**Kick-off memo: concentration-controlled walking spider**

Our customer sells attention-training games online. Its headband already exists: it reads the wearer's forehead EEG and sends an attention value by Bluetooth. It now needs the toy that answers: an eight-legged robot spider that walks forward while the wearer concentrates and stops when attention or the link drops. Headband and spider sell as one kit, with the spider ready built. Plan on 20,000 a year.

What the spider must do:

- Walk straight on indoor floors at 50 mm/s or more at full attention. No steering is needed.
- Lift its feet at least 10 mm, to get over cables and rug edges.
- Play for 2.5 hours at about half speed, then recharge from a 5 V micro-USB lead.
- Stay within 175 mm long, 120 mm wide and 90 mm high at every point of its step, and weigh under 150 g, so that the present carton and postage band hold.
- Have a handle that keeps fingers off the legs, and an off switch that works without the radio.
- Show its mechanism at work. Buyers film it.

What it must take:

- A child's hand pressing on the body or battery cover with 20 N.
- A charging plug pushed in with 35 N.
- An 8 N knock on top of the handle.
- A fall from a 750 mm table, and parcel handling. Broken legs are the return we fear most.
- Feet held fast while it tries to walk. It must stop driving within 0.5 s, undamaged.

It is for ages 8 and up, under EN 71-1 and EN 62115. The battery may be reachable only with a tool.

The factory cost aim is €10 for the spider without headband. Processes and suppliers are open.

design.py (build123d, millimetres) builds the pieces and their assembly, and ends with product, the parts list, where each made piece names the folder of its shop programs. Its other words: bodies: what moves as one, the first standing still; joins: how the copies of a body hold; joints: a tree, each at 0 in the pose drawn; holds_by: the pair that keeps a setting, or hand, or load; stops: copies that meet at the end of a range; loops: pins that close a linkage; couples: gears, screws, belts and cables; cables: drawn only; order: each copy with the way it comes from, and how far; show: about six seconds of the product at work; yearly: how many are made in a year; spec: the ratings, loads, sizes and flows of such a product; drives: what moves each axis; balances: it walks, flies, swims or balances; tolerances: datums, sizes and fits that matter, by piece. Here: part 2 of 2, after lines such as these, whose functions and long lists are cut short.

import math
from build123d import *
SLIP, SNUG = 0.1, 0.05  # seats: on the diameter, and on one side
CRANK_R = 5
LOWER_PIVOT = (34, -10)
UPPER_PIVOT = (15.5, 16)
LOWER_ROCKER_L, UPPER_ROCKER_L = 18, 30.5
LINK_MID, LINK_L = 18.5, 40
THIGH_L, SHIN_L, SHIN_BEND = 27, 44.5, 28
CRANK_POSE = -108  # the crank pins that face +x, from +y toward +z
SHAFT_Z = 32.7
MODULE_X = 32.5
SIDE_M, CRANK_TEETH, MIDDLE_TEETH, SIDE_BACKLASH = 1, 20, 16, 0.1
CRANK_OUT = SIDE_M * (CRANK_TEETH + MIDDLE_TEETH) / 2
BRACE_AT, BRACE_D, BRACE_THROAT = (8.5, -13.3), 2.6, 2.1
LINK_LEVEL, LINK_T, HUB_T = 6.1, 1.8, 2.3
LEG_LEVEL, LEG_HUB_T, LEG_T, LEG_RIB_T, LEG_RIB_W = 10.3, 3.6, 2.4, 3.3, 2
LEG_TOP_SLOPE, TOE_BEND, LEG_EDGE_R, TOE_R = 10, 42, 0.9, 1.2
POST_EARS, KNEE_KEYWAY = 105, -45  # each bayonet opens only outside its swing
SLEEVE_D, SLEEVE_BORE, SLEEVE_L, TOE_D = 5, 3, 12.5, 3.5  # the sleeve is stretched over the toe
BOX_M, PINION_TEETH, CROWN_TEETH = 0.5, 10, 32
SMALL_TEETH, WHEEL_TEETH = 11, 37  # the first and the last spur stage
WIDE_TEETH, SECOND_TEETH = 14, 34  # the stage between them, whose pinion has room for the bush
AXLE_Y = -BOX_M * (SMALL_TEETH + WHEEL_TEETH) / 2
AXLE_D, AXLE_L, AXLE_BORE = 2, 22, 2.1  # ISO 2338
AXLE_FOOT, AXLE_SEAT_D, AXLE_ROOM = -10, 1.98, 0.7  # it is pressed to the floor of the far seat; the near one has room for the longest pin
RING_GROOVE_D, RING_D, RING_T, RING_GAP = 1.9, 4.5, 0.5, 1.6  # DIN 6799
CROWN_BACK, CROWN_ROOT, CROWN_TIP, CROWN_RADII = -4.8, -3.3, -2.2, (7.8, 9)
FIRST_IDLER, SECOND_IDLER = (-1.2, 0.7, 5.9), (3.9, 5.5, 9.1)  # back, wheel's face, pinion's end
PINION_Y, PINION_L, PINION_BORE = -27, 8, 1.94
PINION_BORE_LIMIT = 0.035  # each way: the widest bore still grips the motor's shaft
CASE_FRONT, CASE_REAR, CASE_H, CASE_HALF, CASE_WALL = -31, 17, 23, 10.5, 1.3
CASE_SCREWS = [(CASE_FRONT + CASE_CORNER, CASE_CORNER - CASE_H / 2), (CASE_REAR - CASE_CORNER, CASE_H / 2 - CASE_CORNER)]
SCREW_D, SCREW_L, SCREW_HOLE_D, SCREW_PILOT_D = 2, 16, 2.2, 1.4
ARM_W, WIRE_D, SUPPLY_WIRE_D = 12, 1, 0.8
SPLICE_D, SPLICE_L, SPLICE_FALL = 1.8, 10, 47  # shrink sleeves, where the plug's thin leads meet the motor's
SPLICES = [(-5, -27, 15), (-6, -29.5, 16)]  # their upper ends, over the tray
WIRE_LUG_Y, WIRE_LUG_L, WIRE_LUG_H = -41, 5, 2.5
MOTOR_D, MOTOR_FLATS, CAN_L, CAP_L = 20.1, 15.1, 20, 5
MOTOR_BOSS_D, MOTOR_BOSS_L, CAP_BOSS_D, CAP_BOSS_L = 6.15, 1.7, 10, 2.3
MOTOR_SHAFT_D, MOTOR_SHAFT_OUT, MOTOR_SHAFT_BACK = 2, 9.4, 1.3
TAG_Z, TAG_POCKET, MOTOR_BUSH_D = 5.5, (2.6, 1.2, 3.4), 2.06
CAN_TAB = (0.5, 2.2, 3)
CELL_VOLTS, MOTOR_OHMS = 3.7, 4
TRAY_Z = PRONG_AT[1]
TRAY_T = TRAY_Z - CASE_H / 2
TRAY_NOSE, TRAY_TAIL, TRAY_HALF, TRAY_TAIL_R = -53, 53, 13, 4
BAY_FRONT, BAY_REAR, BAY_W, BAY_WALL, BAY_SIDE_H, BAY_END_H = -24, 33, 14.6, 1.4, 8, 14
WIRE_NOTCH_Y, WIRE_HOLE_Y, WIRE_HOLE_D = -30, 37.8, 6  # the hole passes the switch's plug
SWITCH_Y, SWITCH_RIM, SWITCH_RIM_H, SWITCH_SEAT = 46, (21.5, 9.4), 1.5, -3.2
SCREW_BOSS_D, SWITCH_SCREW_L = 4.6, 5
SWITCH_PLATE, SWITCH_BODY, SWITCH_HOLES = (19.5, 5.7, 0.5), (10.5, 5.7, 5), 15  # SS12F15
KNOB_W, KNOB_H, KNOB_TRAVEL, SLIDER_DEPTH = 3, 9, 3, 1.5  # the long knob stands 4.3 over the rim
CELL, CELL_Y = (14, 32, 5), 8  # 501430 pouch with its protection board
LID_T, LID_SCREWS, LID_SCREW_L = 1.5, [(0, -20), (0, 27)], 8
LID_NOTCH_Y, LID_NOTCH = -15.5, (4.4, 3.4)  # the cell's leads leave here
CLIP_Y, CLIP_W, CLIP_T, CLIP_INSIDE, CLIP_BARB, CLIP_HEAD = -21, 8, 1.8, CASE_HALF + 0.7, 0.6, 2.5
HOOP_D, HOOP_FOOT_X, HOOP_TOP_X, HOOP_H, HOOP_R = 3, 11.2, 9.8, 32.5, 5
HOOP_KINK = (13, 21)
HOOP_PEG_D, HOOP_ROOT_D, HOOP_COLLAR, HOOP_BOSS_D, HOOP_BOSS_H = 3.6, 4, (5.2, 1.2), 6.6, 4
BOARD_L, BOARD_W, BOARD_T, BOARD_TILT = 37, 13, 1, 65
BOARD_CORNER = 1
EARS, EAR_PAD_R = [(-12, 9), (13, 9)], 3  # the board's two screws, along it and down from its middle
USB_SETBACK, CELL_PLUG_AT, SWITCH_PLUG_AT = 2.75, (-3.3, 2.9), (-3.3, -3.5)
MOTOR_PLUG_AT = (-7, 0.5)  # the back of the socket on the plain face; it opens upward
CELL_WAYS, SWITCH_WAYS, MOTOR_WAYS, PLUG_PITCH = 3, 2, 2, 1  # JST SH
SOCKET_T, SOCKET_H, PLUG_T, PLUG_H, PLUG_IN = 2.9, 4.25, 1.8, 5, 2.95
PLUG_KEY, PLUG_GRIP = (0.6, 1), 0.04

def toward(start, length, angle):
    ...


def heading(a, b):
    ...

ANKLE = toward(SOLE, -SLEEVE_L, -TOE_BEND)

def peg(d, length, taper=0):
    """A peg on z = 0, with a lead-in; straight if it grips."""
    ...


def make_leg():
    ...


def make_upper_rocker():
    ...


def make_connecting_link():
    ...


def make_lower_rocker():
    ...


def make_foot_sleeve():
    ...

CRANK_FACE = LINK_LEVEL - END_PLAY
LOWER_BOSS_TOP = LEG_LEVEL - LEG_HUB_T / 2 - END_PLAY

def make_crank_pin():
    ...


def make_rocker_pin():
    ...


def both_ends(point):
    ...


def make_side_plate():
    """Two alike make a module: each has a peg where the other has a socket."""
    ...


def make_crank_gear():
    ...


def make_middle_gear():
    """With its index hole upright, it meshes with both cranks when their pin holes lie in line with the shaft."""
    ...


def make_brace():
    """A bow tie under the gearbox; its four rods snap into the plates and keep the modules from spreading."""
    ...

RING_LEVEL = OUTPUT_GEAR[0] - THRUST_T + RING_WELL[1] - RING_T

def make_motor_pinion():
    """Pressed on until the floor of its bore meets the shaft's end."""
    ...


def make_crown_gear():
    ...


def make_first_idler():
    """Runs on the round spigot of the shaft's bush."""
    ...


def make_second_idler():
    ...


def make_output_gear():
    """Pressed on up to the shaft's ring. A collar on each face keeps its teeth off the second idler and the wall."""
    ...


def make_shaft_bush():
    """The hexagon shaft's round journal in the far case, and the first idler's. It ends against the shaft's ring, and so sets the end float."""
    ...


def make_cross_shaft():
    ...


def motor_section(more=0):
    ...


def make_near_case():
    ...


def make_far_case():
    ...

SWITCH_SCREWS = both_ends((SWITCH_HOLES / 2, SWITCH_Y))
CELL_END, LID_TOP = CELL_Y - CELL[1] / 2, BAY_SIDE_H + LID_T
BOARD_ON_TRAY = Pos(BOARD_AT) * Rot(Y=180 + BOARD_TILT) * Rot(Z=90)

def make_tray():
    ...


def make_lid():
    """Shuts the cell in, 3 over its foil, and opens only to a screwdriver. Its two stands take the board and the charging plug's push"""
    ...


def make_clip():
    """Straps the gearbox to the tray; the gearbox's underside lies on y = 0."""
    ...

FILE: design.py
def make_hoop():
    """Carrying hoop, in the plane of x (across) and y (up from the tray)."""
    post = [(HOOP_FOOT_X, HOOP_BOSS_H), (HOOP_FOOT_X, HOOP_KINK[0]), (HOOP_TOP_X, HOOP_KINK[1]), (HOOP_TOP_X, HOOP_H)]
    with BuildPart() as hoop:
        with BuildLine() as path:
            FilletPolyline(*post, *[(-x, y) for x, y in reversed(post)], radius=HOOP_R)
        with BuildSketch(Plane(post[0], z_dir=(0, 1, 0))):
            Circle(HOOP_D / 2)
        sweep(path=path.line)
        for foot in both_ends(post[0]):
            with Locations(Pos(*foot) * Rot(X=-90)):
                add(peg(*HOOP_COLLAR))
                Cone(HOOP_ROOT_D / 2, HOOP_D / 2 - SNUG, HOOP_KINK[0] - HOOP_BOSS_H - 0.5, align=(Align.CENTER, Align.CENTER, Align.MIN))
            with Locations(Pos(*foot) * Rot(X=90)):
                add(peg(HOOP_PEG_D, HOOP_BOSS_H + TRAY_T))
    return hoop.part


def make_receiver_board():
    with BuildPart() as board:
        with BuildSketch() as outline:
            RectangleRounded(BOARD_L, BOARD_W, BOARD_CORNER)
            with Locations(EARS):
                Circle(EAR_PAD_R)
                Rectangle(2 * EAR_PAD_R, EARS[0][1], align=(Align.CENTER, Align.MAX))
            fillet([v for v in outline.vertices() if abs(v.Y - BOARD_W / 2) < 0.01 and any(abs(abs(v.X - x) - EAR_PAD_R) < 0.01 for x, _ in EARS)], BOARD_CORNER)
            with Locations(EARS):
                Circle(SCREW_HOLE_D / 2, mode=Mode.SUBTRACT)
        extrude(amount=BOARD_T)
    return board.part


# Bought parts

def make_motor_can():
    with BuildPart() as can:
        extrude(motor_section(), amount=-CAN_L)
        fillet(can.edges().group_by(Axis.Z)[-1], 0.8)
        add(peg(MOTOR_BOSS_D, MOTOR_BOSS_L))
        with Locations([(*p, -CAN_L) for p in both_ends((MOTOR_D / 2 - 1.5 + CAN_TAB[0] / 2, 0))]):  # two tabs, folded into the cap
            Box(*CAN_TAB, align=(Align.CENTER, Align.CENTER, Align.MAX))
        Cylinder(MOTOR_BUSH_D / 2, 2 * CAN_L, mode=Mode.SUBTRACT)
    return can.part


def make_motor_cap():
    with BuildPart() as cap:
        extrude(motor_section(), amount=-CAP_L)
        fillet(cap.edges().group_by(Axis.Z)[0], 0.7)
        with BuildSketch(Plane.XY.offset(-CAP_L)):
            Circle(CAP_BOSS_D / 2)
            with Locations((0, CAP_BOSS_D / 2)):
                Rectangle(CAP_BOSS_D, 2, mode=Mode.SUBTRACT)
        extrude(amount=-CAP_BOSS_L)
        fillet(cap.edges().group_by(Axis.Z)[0], 0.5)
        with Locations([(*p, -CAP_L) for p in both_ends((MOTOR_D / 2, 0))]):  # where the can's tabs are folded in
            Box(3, 2.6, 2 * CAP_L, mode=Mode.SUBTRACT)
        with Locations([(*p, -CAP_L) for p in both_ends((TAG_Z, MOTOR_FLATS / 2))]):  # solder tags, each in a pocket
            Box(*TAG_POCKET, align=(Align.CENTER, Align.MAX, Align.MIN), mode=Mode.SUBTRACT)
            with Locations((0, 0, TAG_POCKET[2])):
                Box(1.6, 3.4, 0.4)
        Cylinder(MOTOR_BUSH_D / 2, 2 * CAN_L, mode=Mode.SUBTRACT)
    return cap.part


def make_motor_rotor():
    with BuildPart() as rotor:
        with BuildSketch(Plane.XY.offset(MOTOR_SHAFT_OUT)):
            Circle(MOTOR_SHAFT_D / 2)
        extrude(amount=-MOTOR_SHAFT_OUT - CAN_L - CAP_L - CAP_BOSS_L - MOTOR_SHAFT_BACK)
        chamfer(rotor.edges().filter_by(GeomType.CIRCLE), 0.2)
    return rotor.part


def make_gear_axle():
    with BuildPart() as axle:
        Cylinder(AXLE_D / 2, AXLE_L, align=(Align.CENTER, Align.CENTER, Align.MIN))
        chamfer(axle.edges().filter_by(GeomType.CIRCLE), 0.2)
    return axle.part


def make_shaft_ring():
    with BuildPart() as ring:
        with BuildSketch():
            Circle(RING_D / 2)
            Circle(RING_GROOVE_D / 2, mode=Mode.SUBTRACT)
            Rectangle(RING_D, RING_GAP, align=(Align.MIN, Align.CENTER), mode=Mode.SUBTRACT)
        extrude(amount=RING_T)
    return ring.part


def tapping_screw(length):
    with BuildPart() as screw:
        with BuildSketch(Plane.XZ):
            Polygon((0, -length), (0.2, -length), (SCREW_D / 2, 1.6 - length), (SCREW_D / 2, 0), (1.9, 0), (1.9, 1), (1.3, 1.65), (0, 1.65), align=None)
        revolve(axis=Axis.Z)
    return screw.part


def make_case_screw():
    return tapping_screw(SCREW_L)


def make_switch_screw():
    return tapping_screw(SWITCH_SCREW_L)


def make_lid_screw():
    return tapping_screw(LID_SCREW_L)


def make_switch_body():
    with BuildPart() as switch:
        for size in (SWITCH_PLATE, SWITCH_BODY):
            Box(*size, align=(Align.CENTER, Align.CENTER, Align.MAX))
        with Locations(both_ends((SWITCH_HOLES / 2, 0))):
            Hole(SCREW_HOLE_D / 2)
        Box(KNOB_W + KNOB_TRAVEL, KNOB_W + 0.1, 4, mode=Mode.SUBTRACT)
        with Locations((0, 0, -SLIDER_DEPTH)):
            Box(KNOB_W + KNOB_TRAVEL + 2, KNOB_W + 1.1, 1.1, mode=Mode.SUBTRACT)
        with Locations((0, 0, -SWITCH_BODY[2])), GridLocations(KNOB_TRAVEL, 0, 3, 1):
            Box(0.4, 1.5, 2.5, align=(Align.CENTER, Align.CENTER, Align.MAX))
    return switch.part


def make_switch_knob():
    with BuildPart() as knob:
        with Locations((0, 0, -SLIDER_DEPTH)):
            Box(KNOB_W + 1, KNOB_W + 1, 1)
            Box(KNOB_W, KNOB_W, KNOB_H + SLIDER_DEPTH, align=(Align.CENTER, Align.CENTER, Align.MIN))
    return knob.part


def socket(ways):
    with BuildPart() as part:
        Box(SOCKET_T, (ways + 2) * PLUG_PITCH, SOCKET_H, align=(Align.CENTER, Align.CENTER, Align.MIN))
        with Locations((0, 0, SOCKET_H - PLUG_IN)):
            Box(PLUG_T, (ways + 1) * PLUG_PITCH, PLUG_H, align=(Align.CENTER, Align.CENTER, Align.MIN), mode=Mode.SUBTRACT)
            with Locations((PLUG_T / 2, 0)):
                Box(*PLUG_KEY, PLUG_H, align=(Align.CENTER, Align.CENTER, Align.MIN), mode=Mode.SUBTRACT)
    return part.part


def plug(ways):
    with BuildPart() as part:
        Box(PLUG_T, (ways + 1) * PLUG_PITCH + PLUG_GRIP, PLUG_H, align=(Align.CENTER, Align.CENTER, Align.MIN))
        with Locations((PLUG_T / 2, 0)):
            Box(*PLUG_KEY, PLUG_IN, align=(Align.CENTER, Align.CENTER, Align.MIN))
        with Locations((0, 0, PLUG_H)):  # finger ledge
            Box(SOCKET_T, (ways + 3) * PLUG_PITCH, 1, align=(Align.CENTER, Align.CENTER, Align.MAX))
    return part.part


def make_cell_socket():
    return socket(CELL_WAYS)


def make_cell_plug():
    return plug(CELL_WAYS)


def make_switch_socket():
    return socket(SWITCH_WAYS)


def make_switch_plug():
    return plug(SWITCH_WAYS)


def make_motor_socket():
    return socket(MOTOR_WAYS)


def make_motor_plug():
    return plug(MOTOR_WAYS)


def make_splice_sleeve():
    with BuildPart() as sleeve:
        with BuildSketch():
            Circle(SPLICE_D / 2)
            Circle(WIRE_D / 2, mode=Mode.SUBTRACT)
        extrude(amount=SPLICE_L)
    return sleeve.part


def make_cell():
    with BuildPart() as cell:
        Box(*CELL, align=(Align.CENTER, Align.CENTER, Align.MIN))
        fillet(cell.edges().filter_by(Axis.Y), 1.2)
    return cell.part



def across(x, point, angle=0, face=1):
    """A place on an axis across the robot, at point (y, z from the cross shaft): the piece's z points to face, and its x lies at angle from +y."""
    return Plane((x, point[0], SHAFT_Z + point[1]), x_dir=(0, *toward((0, 0), 1, angle)), z_dir=(face, 0, 0)).location


def spot(x, point):
    return [x, point[0], SHAFT_Z + point[1]]


def meshed(angle, count, other_count, direction):
    """The angle of a gear that lies in that direction from one at angle."""
    return direction + 180 + 180 / other_count - (angle - direction) * count / other_count


class Leg:
    """One leg's linkage: on the module at side, on its face toward face, at the end toward end."""

    def __init__(self, number, side, face, end):
        self.number, self.side, self.face, self.end = number, side, face, end
        self.module = "near" if side > 0 else "far"
        self.crank = f"{self.module} {'rear' if end > 0 else 'front'} crank"
        self.name = f"{self.module} {'outer' if side == face else 'inner'} {'rear' if end > 0 else 'front'}"
        self.low, self.up = [(end * out, up) for out, up in (LOWER_PIVOT, UPPER_PIVOT)]
        self.pin = toward((end * CRANK_OUT, 0), face * CRANK_R, CRANK_POSE)
        self.mid = self.apex(self.pin, LINK_MID, self.low, LOWER_ROCKER_L)
        self.knee = toward(self.pin, LINK_L, heading(self.pin, self.mid))
        self.top = self.apex(self.up, UPPER_ROCKER_L, self.knee, THIGH_L)
        self.toe = heading(self.top, self.knee) - end * TOE_BEND

    def apex(self, a, from_a, b, from_b):
        base = math.dist(a, b)
        return toward(a, from_a, heading(a, b) + self.end * math.degrees(math.acos((from_a**2 + base**2 - from_b**2) / (2 * from_a * base))))

    def x(self, level):
        return self.side * MODULE_X + self.face * level

    def place(self, level, a, b, face=None):
        return across(self.x(level), a, heading(a, b), face or self.face)

    def leg_place(self):
        return self.place(LEG_LEVEL, self.top, self.knee, self.end)


LEGS = [Leg(k + 1, *ways) for k, ways in enumerate((side, face, end) for side in (1, -1) for face in (1, -1) for end in (-1, 1))]
MIDDLE_POSE = -CRANK_POSE * CRANK_TEETH / MIDDLE_TEETH  # turned on from where the gears are timed
SECOND_POSE = meshed(MIDDLE_POSE, WHEEL_TEETH, SMALL_TEETH, 180)
FIRST_POSE = meshed(SECOND_POSE, SECOND_TEETH, WIDE_TEETH, 0)
CROWN_POSE = meshed(FIRST_POSE, WHEEL_TEETH, SMALL_TEETH, 180)
PINION_POSE = -(CROWN_POSE - 180 - 180 / CROWN_TEETH) * CROWN_TEETH / PINION_TEETH - 90
TRAY_TOP = SHAFT_Z + TRAY_Z
MOTOR_PLACE = Plane((0, CASE_FRONT, SHAFT_Z), x_dir=(0, 0, 1), z_dir=(0, 1, 0)).location
SWITCH_PLACE = Pos(0, SWITCH_Y, TRAY_TOP + SWITCH_SEAT)
BOARD_PLACE = Pos(Z=TRAY_TOP) * BOARD_ON_TRAY
MOTOR_SOCKET_PLACE = BOARD_PLACE * Plane((*MOTOR_PLUG_AT, -SOCKET_T / 2), x_dir=(0, 0, 1), z_dir=(0, -1, 0)).location
SPLICE_PLACES = [Pos(Z=TRAY_TOP) * Pos(at) * Rot(Y=90 + SPLICE_FALL) for at in SPLICES]
PARTS_SIDE, PLUG_LEVEL = Plane(BOARD_PLACE).z_dir, BOARD_T + SOCKET_H - PLUG_IN

if __name__ == "__main__":
    plate, crank_gear, middle_gear, screw = make_side_plate(), make_crank_gear(), make_middle_gear(), make_case_screw()
    leg, upper_rocker, link, lower_rocker = make_leg(), make_upper_rocker(), make_connecting_link(), make_lower_rocker()
    crank_pin, rocker_pin, sleeve, lid_screw = make_crank_pin(), make_rocker_pin(), make_foot_sleeve(), make_lid_screw()
    assembly = Compound(children=[
        Pos(Z=TRAY_TOP) * make_tray(),  # Tray-1
        Pos(Z=TRAY_TOP) * Rot(X=90) * make_hoop(),  # Hoop-1
        Pos(0, CLIP_Y, SHAFT_Z - CASE_H / 2) * Rot(X=90) * make_clip(),  # Clip-1
        Pos(Z=SHAFT_Z + BRACE_AT[1]) * make_brace(),  # Brace-1
        Pos(Z=TRAY_TOP) * make_lid(),  # Lid-1
        *[Pos(*p, TRAY_TOP + LID_TOP) * lid_screw for p in LID_SCREWS],  # Lid screw
        BOARD_PLACE * make_receiver_board(),  # Receiver board-1
        *[BOARD_PLACE * Pos(*ear) * Rot(X=180) * lid_screw for ear in EARS],  # Board screw
        MOTOR_SOCKET_PLACE * make_motor_socket(),  # Motor socket-1
        MOTOR_SOCKET_PLACE * Pos(Z=SOCKET_H - PLUG_IN) * make_motor_plug(),  # Motor plug-1
        *[place * make_splice_sleeve() for place in SPLICE_PLACES],  # Splice sleeve
        BOARD_PLACE * Pos(*CELL_PLUG_AT, BOARD_T) * make_cell_socket(),  # Cell socket-1
        BOARD_PLACE * Pos(*CELL_PLUG_AT, PLUG_LEVEL) * make_cell_plug(),  # Cell plug-1
        BOARD_PLACE * Pos(*SWITCH_PLUG_AT, BOARD_T) * make_switch_socket(),  # Switch socket-1
        BOARD_PLACE * Pos(*SWITCH_PLUG_AT, PLUG_LEVEL) * make_switch_plug(),  # Switch plug-1
        Pos(0, CELL_Y, TRAY_TOP) * make_cell(),  # Cell-1
        SWITCH_PLACE * make_switch_body(),  # Switch body-1
        SWITCH_PLACE * Pos(X=-KNOB_TRAVEL / 2) * make_switch_knob(),  # Switch knob-1
        *[Pos(*p, TRAY_TOP + SWITCH_SEAT - SWITCH_PLATE[2]) * Rot(X=180) * make_switch_screw() for p in SWITCH_SCREWS],  # Switch screw
        across(0, (0, 0)) * make_near_case(),  # Near case-1
        across(0, (0, 0)) * make_far_case(),  # Far case-1
        *[across(CASE_HALF, p) * screw for p in CASE_SCREWS],  # Case screw
        MOTOR_PLACE * make_motor_can(),  # Motor can-1
        MOTOR_PLACE * Pos(Z=-CAN_L) * make_motor_cap(),  # Motor cap-1
        MOTOR_PLACE * make_motor_rotor(),  # Motor rotor-1
        MOTOR_PLACE * Pos(Z=PINION_Y - CASE_FRONT) * Rot(Z=PINION_POSE) * make_motor_pinion(),  # Motor pinion-1
        across(AXLE_FOOT, (AXLE_Y, 0)) * make_gear_axle(),  # Gear axle-1
        across(0, (AXLE_Y, 0), CROWN_POSE) * make_crown_gear(),  # Crown gear-1
        across(0, (0, 0), FIRST_POSE) * make_first_idler(),  # First idler-1
        across(0, (AXLE_Y, 0), SECOND_POSE) * make_second_idler(),  # Second idler-1
        across(0, (0, 0), MIDDLE_POSE) * make_output_gear(),  # Output gear-1
        across(0, (0, 0), MIDDLE_POSE) * make_shaft_bush(),  # Shaft bush-1
        across(0, (0, 0), MIDDLE_POSE) * make_cross_shaft(),  # Cross shaft-1
        across(RING_LEVEL, (0, 0), 90) * make_shaft_ring(),  # Shaft ring-1
        *[across(side * MODULE_X, (0, 0), 90 - 90 * face, face) * plate for side in (1, -1) for face in (1, -1)],  # Side plate
        *[across(side * MODULE_X, (0, 0), MIDDLE_POSE) * middle_gear for side in (1, -1)],  # Middle gear
        *[across(side * MODULE_X, (end * CRANK_OUT, 0), CRANK_POSE) * crank_gear for side in (1, -1) for end in (-1, 1)],  # Crank gear
        *[across(g.x(CRANK_FACE), g.pin, 0, g.face) * crank_pin for g in LEGS],  # Crank pin
        *[across(g.x(LOWER_BOSS_TOP), g.low, 0, g.face) * rocker_pin for g in LEGS],  # Rocker pin
        *[g.place(LINK_LEVEL, g.pin, g.knee) * link for g in LEGS],  # Connecting link
        *[g.place(LINK_LEVEL, g.up, g.top) * upper_rocker for g in LEGS],  # Upper rocker
        *[g.place(LEG_LEVEL, g.low, g.mid) * lower_rocker for g in LEGS],  # Lower rocker
        *[g.leg_place() * leg for g in LEGS],  # Leg
        *[g.leg_place() * Pos(*ANKLE) * Rot(Z=-TOE_BEND) * Rot(Y=90) * sleeve for g in LEGS],  # Foot sleeve
    ])


# The product

BLUE, SMOKE, GREEN = "#7272cf translucent plastic", "#918f97 translucent plastic", "#7fd23a plastic"
MOTOR = "DC motor 130 frame 3.7 V 0.8 W 11000 rpm"
SWITCH = "slide switch SS12F15G9 50 V 0.5 A"
CROWN_RATIO, SPUR_RATIO, IDLER_RATIO = CROWN_TEETH / PINION_TEETH, WHEEL_TEETH / SMALL_TEETH, SECOND_TEETH / WIDE_TEETH
MOTOR_RPM, MOTOR_RATED, MOTOR_STALL, GEARING_EFFICIENCY = 11000, 0.0006, 0.0025, 0.65  # N m
RATIO = CROWN_RATIO * SPUR_RATIO**2 * IDLER_RATIO
X, Y, Z, FORWARD, DOWN = [1, 0, 0], [0, 1, 0], [0, 0, 1], [0, -1, 0], [0, 0, -1]
RED, BLACK, WHITE, LEAD_H = "#c8202a", "#151515", "#e8e8e8", LID_TOP + 2.7
CRANKS = [g for g in LEGS if g.face > 0]


def made(material, finish, *names):
    return {name: {"folder": name.lower().replace(" ", "_"), "material": material, "finish": finish} for name in names}


def hinge(name, on, x, point):
    return {"name": name, "type": "hinge", "on": on, "moves": name, "at": spot(x, point), "axis": X}


def crank_gear_of(g):
    return f"Crank gear-{1 + 2 * (g.side < 0) + (g.end > 0)}"


def plate_of(g):
    return f"Side plate-{(g.number + 1) // 2}"


def put(copies, way, travel, **more):
    return {"put": copies, "from": way, "travel": travel, **more}


def bayonet(g, copy, point, angle, way):
    """Pushed on with its ears in the keyways, then turned back by angle."""
    return put([copy], [way * g.face, 0, 0], 10, turn={"at": spot(g.x(LEG_LEVEL), point), "axis": X, "angle": (angle + 180) % 360 - 180})


def leg_set(g):
    n, thigh, link = g.number, heading(g.top, g.knee), heading(g.knee, g.pin)
    return {"group": f"{g.name} leg set", "steps": [
        {"put": [f"Leg-{n}"]},
        bayonet(g, f"Upper rocker-{n}", g.top, thigh - heading(g.up, g.top), -1),
        bayonet(g, f"Connecting link-{n}", g.knee, thigh + g.end * KNEE_KEYWAY - link, -1),
        bayonet(g, f"Lower rocker-{n}", g.mid, link - heading(g.mid, g.low), 1)]}


def side_module(side):
    legs = [g for g in LEGS if g.side == side]
    steps = [{"put": [plate_of(legs[2])]}, put([f"Middle gear-{1 + (side < 0)}"], X, 15), put([crank_gear_of(g) for g in legs[:2]], X, 15), put([plate_of(legs[0])], X, 15)]
    for g in legs:
        steps += [leg_set(g), bayonet(g, f"@{g.name} leg set", g.up, 90 + g.end * (POST_EARS - 90) - heading(g.up, g.top), 1),
                  put([f"Rocker pin-{g.number}", f"Crank pin-{g.number}"], [g.face, 0, 0], 15)]
    return {"group": f"{legs[0].module} module", "steps": steps}


def lead(colour, d, *points):
    return {"d": d, "finish": f"{colour} plastic", "through": [["frame", list(p), list(way)] for p, way in points]}


def on_board(x, y, z):
    return (BOARD_PLACE * Pos(x, y, z)).position


def along_splice(place, length):
    return (place * Pos(Z=length)).position, Plane(place).z_dir


def motor_pigtail(colour, splice, way):
    """From its plug it loops over the board's edge and down to its splice, clear of the charging plug."""
    mouth = MOTOR_SOCKET_PLACE * Pos(0, way * PLUG_PITCH / 2, SOCKET_H - PLUG_IN + PLUG_H)
    return lead(colour, SUPPLY_WIRE_D, (mouth.position, Plane(mouth).z_dir),
                ((-2.5, -14.5 - 1.5 * way, TRAY_TOP + 31.3 + way), (-0.7, -1, 0)),
                ((-7.5 - 0.5 * way, -21.5 - 1.5 * way, TRAY_TOP + 25), (-0.2, -0.6, -1)),
                along_splice(splice, 0), along_splice(splice, SPLICE_L / 2))


def motor_lead(colour, splice, way):
    """From its splice down through the tray's notch, and between the lugs to its tag."""
    apart, lug_x, notch_x = way * (WIRE_D + 0.1) / 2, MOTOR_FLATS / 2 + CASE_WALL + 1.2, TRAY_HALF - 0.5
    return lead(colour, WIRE_D, along_splice(splice, SPLICE_L / 2), along_splice(splice, SPLICE_L),
                ((notch_x - 3.5, WIRE_NOTCH_Y + 2 * apart, TRAY_TOP + 4), (1, -0.1, -0.5)),
                ((notch_x, WIRE_NOTCH_Y + apart, TRAY_TOP - 0.5), (0.05, 0, -1)),
                ((notch_x, WIRE_NOTCH_Y + apart, TRAY_TOP - TRAY_T - 1), DOWN),
                ((lug_x, WIRE_LUG_Y + 3, SHAFT_Z + apart), FORWARD),
                ((lug_x, WIRE_LUG_Y - 3, SHAFT_Z + apart), FORWARD),
                ((MOTOR_FLATS / 2 + 1.2, CASE_FRONT - CAN_L - CAP_L + TAG_POCKET[2] + 0.2, SHAFT_Z + way * TAG_Z), (0, -1, way * 0.5)))


def plug_mouth(at, way):
    return on_board(at[0], at[1] + way * PLUG_PITCH, PLUG_LEVEL + PLUG_H)


def cell_lead(colour, way):
    """From the cell's front end between the stop ribs, up through the lid's notch, and round to its plug."""
    notch_x, notch_y = LID_NOTCH[0] / 2 - BAY_W / 2 - 0.7, LID_NOTCH_Y - way
    return lead(colour, SUPPLY_WIRE_D, ((1.5 * way, CELL_END, TRAY_TOP + CELL[2] / 2), FORWARD),
                ((way - 1.5, LID_NOTCH_Y + 2.5 - 0.5 * way, TRAY_TOP + CELL[2] / 2), (-0.8, -1, 0.2)),
                ((notch_x, notch_y, TRAY_TOP + BAY_SIDE_H), Z), ((notch_x, notch_y, TRAY_TOP + LID_TOP), Z),
                ((-8.5, -10.5 - way, TRAY_TOP + 14.2 + 0.9 * way), (0, 1, 0.1)),
                (plug_mouth(CELL_PLUG_AT, -way), -PARTS_SIDE))


def switch_lead(way, terminal):
    """From its plug aft over the lid, through the bay's rear slot, down the hole behind it, and under the tray to a terminal."""
    x, terminal_z = 1.2 * way, TRAY_TOP + SWITCH_SEAT - SWITCH_BODY[2] - 2
    return lead(RED, SUPPLY_WIRE_D, (plug_mouth(SWITCH_PLUG_AT, way), PARTS_SIDE),
                ((-7.3 + x, -2.5, TRAY_TOP + 17.5), (0.1, 0.8, -1)),
                ((-4 + x, 10, TRAY_TOP + LEAD_H + 1), (0.2, 1, -0.15)),
                ((x, BAY_REAR, TRAY_TOP + LEAD_H), Y), ((x, WIRE_HOLE_Y + 1, TRAY_TOP + LEAD_H - 5), DOWN), ((x, WIRE_HOLE_Y, TRAY_TOP + 1), DOWN), ((x, WIRE_HOLE_Y, TRAY_TOP - TRAY_T - 2), DOWN),
                ((terminal * KNOB_TRAVEL, SWITCH_Y - 0.75, terminal_z), Y))


product = {
    "name": "EEG-controlled walking spider",
    "yearly": 20000,
    "pieces": {
        **made("ABS", BLUE, "Tray", "Lid", "Clip", "Brace", "Side plate", "Middle gear", "Crank gear", "Crank pin", "Rocker pin"),  # all ABS is a see-through grade
        **made("PC", BLUE, "Hoop"),
        **made("PC", SMOKE, "Leg", "Upper rocker", "Connecting link", "Lower rocker"),
        **made("ABS", "clear", "Near case", "Far case"),
        **made("acetal (POM)", GREEN, "Motor pinion", "Crown gear", "First idler", "Second idler", "Output gear"),
        **made("PA6", GREEN, "Shaft bush"),
        **made("silicone", "#d2409a rubber", "Foot sleeve"),
        **made("steel C45", "steel", "Cross shaft"),  # bright drawn, and free of lead, as children handle it
        **made("FR4", "#128a4e plastic", "Receiver board"),
        "Motor can": {"bought": MOTOR, "finish": "zinc steel", "material": "steel", "grams": 14.5},  # with magnets and armature
        "Motor cap": {"bought": MOTOR, "finish": "#e6e4d8 plastic", "material": "PA6", "grams": 1.5},
        "Motor rotor": {"bought": MOTOR, "finish": "steel", "material": "steel", "grams": 1},
        "Gear axle": {"bought": f"ISO2338 {AXLE_D}x{AXLE_L}"},
        "Shaft ring": {"bought": f"DIN6799 {RING_GROOVE_D}"},
        "Lid screw": {"bought": f"TAPPING {SCREW_D}x{LID_SCREW_L}"},
        "Board screw": {"bought": f"TAPPING {SCREW_D}x{LID_SCREW_L}"},
        "Case screw": {"bought": f"TAPPING {SCREW_D}x{SCREW_L}"},
        "Switch screw": {"bought": f"TAPPING {SCREW_D}x{SWITCH_SCREW_L}"},
        "Switch body": {"bought": SWITCH, "finish": "zinc steel", "material": "steel", "grams": 0.9},
        "Switch knob": {"bought": SWITCH, "finish": "black plastic", "material": "PA6", "grams": 0.1},
        "Cell socket": {"bought": "JST SH socket BM03B-SRSS-TB 50 V 1 A", "finish": "#e6e4d8 plastic", "material": "PA6", "grams": 0.06},
        "Cell plug": {"bought": "JST SH plug SHR-03V-S-B 50 V 1 A", "finish": "white plastic", "material": "PA6", "grams": 0.05},
        "Switch socket": {"bought": "JST SH socket BM02B-SRSS-TB 50 V 1 A", "finish": "#e6e4d8 plastic", "material": "PA6", "grams": 0.05},
        "Switch plug": {"bought": "JST SH plug SHR-02V-S-B 50 V 1 A", "finish": "white plastic", "material": "PA6", "grams": 0.04},
        "Motor socket": {"bought": "JST SH socket SM02B-SRSS-TB 50 V 1 A", "finish": "#e6e4d8 plastic", "material": "PA6", "grams": 0.05},
        "Motor plug": {"bought": "JST SH plug SHR-02V-S-B 50 V 1 A", "finish": "white plastic", "material": "PA6", "grams": 0.04},
        "Splice sleeve": {"bought": f"heat-shrink sleeve 2 x {SPLICE_L}", "finish": "black rubber", "material": "LDPE", "grams": 0.02},
        "Cell": {"bought": "lithium polymer cell 501430 3.7 V 180 mAh 5C with protection circuit and thermistor", "finish": "aluminium", "grams": 4.2},
    },
    "tolerances": {"Motor pinion": {"features": [{"at": [PINION_BORE / 2, 0, PINION_L / 3], "size": [-PINION_BORE_LIMIT, PINION_BORE_LIMIT]}]}},
    "bodies": {
        "frame": ["Tray-1"],
        "switch": ["Switch knob-1"],
        "rotor": ["Motor rotor-1", "Motor pinion-1"],
        "crown": ["Crown gear-1"],
        "first idler": ["First idler-1"],
        "second idler": ["Second idler-1"],
        "cross shaft": ["Cross shaft-1", "Shaft ring-1", "Output gear-1", "Shaft bush-1", "Middle gear-1", "Middle gear-2"],
        **{g.crank: [crank_gear_of(g), f"Crank pin-{g.number}", f"Crank pin-{g.number + 2}"] for g in CRANKS},
        **{f"{g.name} link": [f"Connecting link-{g.number}"] for g in LEGS},
        **{f"{g.name} leg": [f"Leg-{g.number}", f"Foot sleeve-{g.number}"] for g in LEGS},
        **{f"{g.name} upper rocker": [f"Upper rocker-{g.number}"] for g in LEGS},
        **{f"{g.name} lower rocker": [f"Lower rocker-{g.number}"] for g in LEGS},
    },
    "joins": [
        ["Motor pinion-1", "Motor rotor-1", "press"], ["Output gear-1", "Cross shaft-1", "press"], ["Shaft ring-1", "Cross shaft-1", "snap"], ["Gear axle-1", "Far case-1", "press"],
        ["Clip-1", "Tray-1", "snap"], ["Hoop-1", "Tray-1", "press"],
        ["Cell-1", "Tray-1", "glue"],  # double-sided tape
        *[[f"{name} socket-1", "Receiver board-1", "solder"] for name in ("Cell", "Switch", "Motor")],
        *[[f"{name} plug-1", f"{name} socket-1", "press"] for name in ("Cell", "Switch", "Motor")],  # the plugs' friction locks
        ["Side plate-1", "Side plate-2", "press"], ["Side plate-3", "Side plate-4", "press"],
        ["Side plate-2", "Tray-1", "press"], ["Side plate-3", "Tray-1", "press"],
        *[["Brace-1", f"Side plate-{n}", "snap"] for n in range(1, 5)],
        *[[f"Crank pin-{g.number}", crank_gear_of(g), "press"] for g in LEGS],
        *[[f"Rocker pin-{g.number}", plate_of(g), "press"] for g in LEGS],
        *[[f"Foot sleeve-{g.number}", f"Leg-{g.number}", "press"] for g in LEGS],  # stretched on, and drawn at its free size
    ],
    "joints": [
        hinge("cross shaft", "frame", 0, (0, 0)),
        hinge("second idler", "frame", SECOND_IDLER[1], (AXLE_Y, 0)),
        hinge("first idler", "frame", FIRST_IDLER[1], (0, 0)),
        hinge("crown", "frame", CROWN_ROOT, (AXLE_Y, 0)),
        {**hinge("rotor", "frame", 0, (CASE_FRONT, 0)), "axis": Y},
        *[hinge(g.crank, "frame", g.x(0), (g.end * CRANK_OUT, 0)) for g in CRANKS],
        *[hinge(f"{g.name} link", g.crank, g.x(LINK_LEVEL + HUB_T / 2), g.pin) for g in LEGS],
        *[hinge(f"{g.name} leg", f"{g.name} link", g.x(LEG_LEVEL), g.knee) for g in LEGS],
        *[hinge(f"{g.name} upper rocker", "frame", g.x(LINK_LEVEL + HUB_T / 2), g.up) for g in LEGS],
        *[hinge(f"{g.name} lower rocker", "frame", g.x(LEG_LEVEL), g.low) for g in LEGS],
        {"name": "switch", "type": "slide", "on": "frame", "moves": "switch", "at": list(SWITCH_PLACE.position), "axis": X, "range": [0, KNOB_TRAVEL], "holds_by": ["Switch knob-1", "Switch body-1"]},
    ],
    "stops": [{"joint": "switch", "at": at, "between": ["Switch knob-1", "Switch body-1"]} for at in (0, KNOB_TRAVEL)],
    "loops": [
        *[{"between": [f"{g.name} lower rocker", f"{g.name} link"], "at": spot(g.x(LEG_LEVEL), g.mid), "axis": X} for g in LEGS],
        *[{"between": [f"{g.name} upper rocker", f"{g.name} leg"], "at": spot(g.x(LEG_LEVEL), g.top), "axis": X} for g in LEGS],
    ],
    "couples": [
        {"follows": "second idler", "drive": "cross shaft", "ratio": -SPUR_RATIO, "between": ["Second idler-1", "Output gear-1"]},
        {"follows": "first idler", "drive": "second idler", "ratio": -IDLER_RATIO, "between": ["First idler-1", "Second idler-1"]},
        {"follows": "crown", "drive": "first idler", "ratio": -SPUR_RATIO, "between": ["Crown gear-1", "First idler-1"]},
        {"follows": "rotor", "drive": "crown", "ratio": -CROWN_RATIO, "between": ["Motor pinion-1", "Crown gear-1"]},
        *[{"follows": g.crank, "drive": "cross shaft", "ratio": -MIDDLE_TEETH / CRANK_TEETH, "between": [crank_gear_of(g), f"Middle gear-{1 + (g.side < 0)}"]} for g in CRANKS],
    ],
    # Walking asks 0.011 N m of the cross shaft, and 0.021 at most. The peak is that on a full cell, the speed that at no load.
    "drives": [{"joint": "cross shaft", "by": ["Motor can-1", "Motor rotor-1"], "rated": round(MOTOR_RATED * RATIO * GEARING_EFFICIENCY, 3),
                "peak": round(MOTOR_STALL * RATIO * GEARING_EFFICIENCY, 2), "speed": round(6 * MOTOR_RPM / RATIO), "brake": False}],
    "balances": True,

    # BAT: the cell, 3.7 V 180 mAh, 0.9 A at most, on socket BT1 (1 plus, red; 2 minus, black; 3 thermistor, white). It gives 130 mA at full speed, and 0.83 A at a start on a full charge.
    # VSW: BAT through MOSFET Q2 (4 A). The switch, on J4, carries only the 0.4 mA of Q2's gate resistor. It is the stop: it cuts motor and logic, but not the charger.
    # +3V3: regulator U2, 15 mA, for radio U3 and controller U4.  VBUS: micro-USB J1, 5 V 100 mA, for charger U1, which reads the thermistor.
    # Motor, on socket J3 (1 A): red lead from VSW through resettable fuse F1, black lead to MOSFET Q1 (5 A) and shunt R5, with flyback diode D2.
    # Stall: with 1.05 ohm of cell, fuse, shunt and MOSFETs, each pulse draws 0.65 A or more at any duty, against 0.4 in walking. U4 reads R5 in each pulse,
    # and stops the motor after 0.3 s over 0.55 A. F1 (holds 0.25 A, trips by 0.55) backs it up. There is no brake or encoder. U4's firmware is not part of this design.
    "cables": [
        motor_pigtail(RED, SPLICE_PLACES[0], 1), motor_pigtail(BLACK, SPLICE_PLACES[1], -1),
        motor_lead(RED, SPLICE_PLACES[0], 1), motor_lead(BLACK, SPLICE_PLACES[1], -1),
        cell_lead(RED, -1), cell_lead(BLACK, 0), cell_lead(WHITE, 1),  # to pins 1, 2 and 3 of BT1
        switch_lead(0.5, 1), switch_lead(-0.5, 0),
    ],
    # Motor, cell and switch come with their leads and plugs; the gears are greased before the case is shut.
    # Timing: a module's gears are laid in on a jig, with one pin through the index holes and two in each crank's pin holes, all four in line with the shaft.
    # The index pin stays in until the module is on the shaft, so that any of the six flats gives both sides one phase. The steps show the gears turned on from there
    "order": [
        {"group": "gearbox", "steps": [
            {"put": ["Far case-1"]}, put(["Gear axle-1", "Shaft bush-1"], X, 20), put(["Crown gear-1"], X, 20),
            {"group": "motor", "steps": [{"put": ["Motor can-1", "Motor cap-1", "Motor rotor-1"]}, put(["Motor pinion-1"], Y, 10)]},
            put(["@motor"], X, 20), put(["First idler-1"], X, 20), put(["Second idler-1"], X, 20),
            {"group": "output shaft", "steps": [{"put": ["Cross shaft-1"]}, put(["Shaft ring-1"], DOWN, 5), put(["Output gear-1"], X, 40)]},
            put(["@output shaft"], X, 55), put(["Near case-1"], X, 45), put(["Case screw-1", "Case screw-2"], X, 20)]},
        {"put": ["Tray-1"]},
        put(["Switch body-1", "Switch knob-1"], DOWN, 12), put(["Switch screw-1", "Switch screw-2"], DOWN, 10),
        put(["@gearbox"], DOWN, 10),
        put(["Clip-1"], DOWN, 32),
        put(["Cell-1"], Z, 20), put(["Lid-1"], Z, 20), put(["Lid screw-1", "Lid screw-2"], Z, 12),
        {"group": "receiver", "steps": [{"put": ["Receiver board-1"]}, put(["Cell socket-1", "Switch socket-1"], list(PARTS_SIDE), 5), put(["Motor socket-1"], list(-PARTS_SIDE), 5)]},
        put(["@receiver"], list(-PARTS_SIDE), 20), put(["Board screw-1", "Board screw-2"], list(-PARTS_SIDE), 12),
        put(["Cell plug-1", "Switch plug-1"], list(PARTS_SIDE), 4), put(["Motor plug-1"], list(Plane(MOTOR_SOCKET_PLACE).z_dir), 4),
        put(["Splice sleeve-1", "Splice sleeve-2"], FORWARD, 10),
        put(["Hoop-1"], Z, 35),
        side_module(1), put(["@near module"], X, 30),
        side_module(-1), put(["@far module"], [-1, 0, 0], 30),
        put(["Brace-1"], DOWN, 10),
        *[put([f"Foot sleeve-{g.number}"], [0, *toward((0, 0), 1, g.toe)], SLEEVE_L + 1) for g in LEGS],
    ],
    "show": [{"move": {"switch": KNOB_TRAVEL}, "seconds": 0.5}, {"move": {"cross shaft": 1800}, "seconds": 5.5, "steady": True}],
    "spec": {"grams": 120, "volts": CELL_VOLTS, "run_hours": 2.5,
             "loads": [{"on": "Tray-1", "newtons": 20, "way": DOWN, "at": [0, 0, TRAY_TOP]},  # a child's hand
                       {"on": "Lid-1", "newtons": 20, "way": DOWN, "at": [0, CELL_Y, TRAY_TOP + LID_TOP]},
                       {"on": "Receiver board-1", "newtons": 35, "way": Y, "at": list(on_board(-BOARD_L / 2, 0, BOARD_T))},  # a micro-USB plug going in
                       {"on": "Hoop-1", "newtons": 8, "way": Y, "at": [0, 0, TRAY_TOP + HOOP_H]}]},  # a knock
}
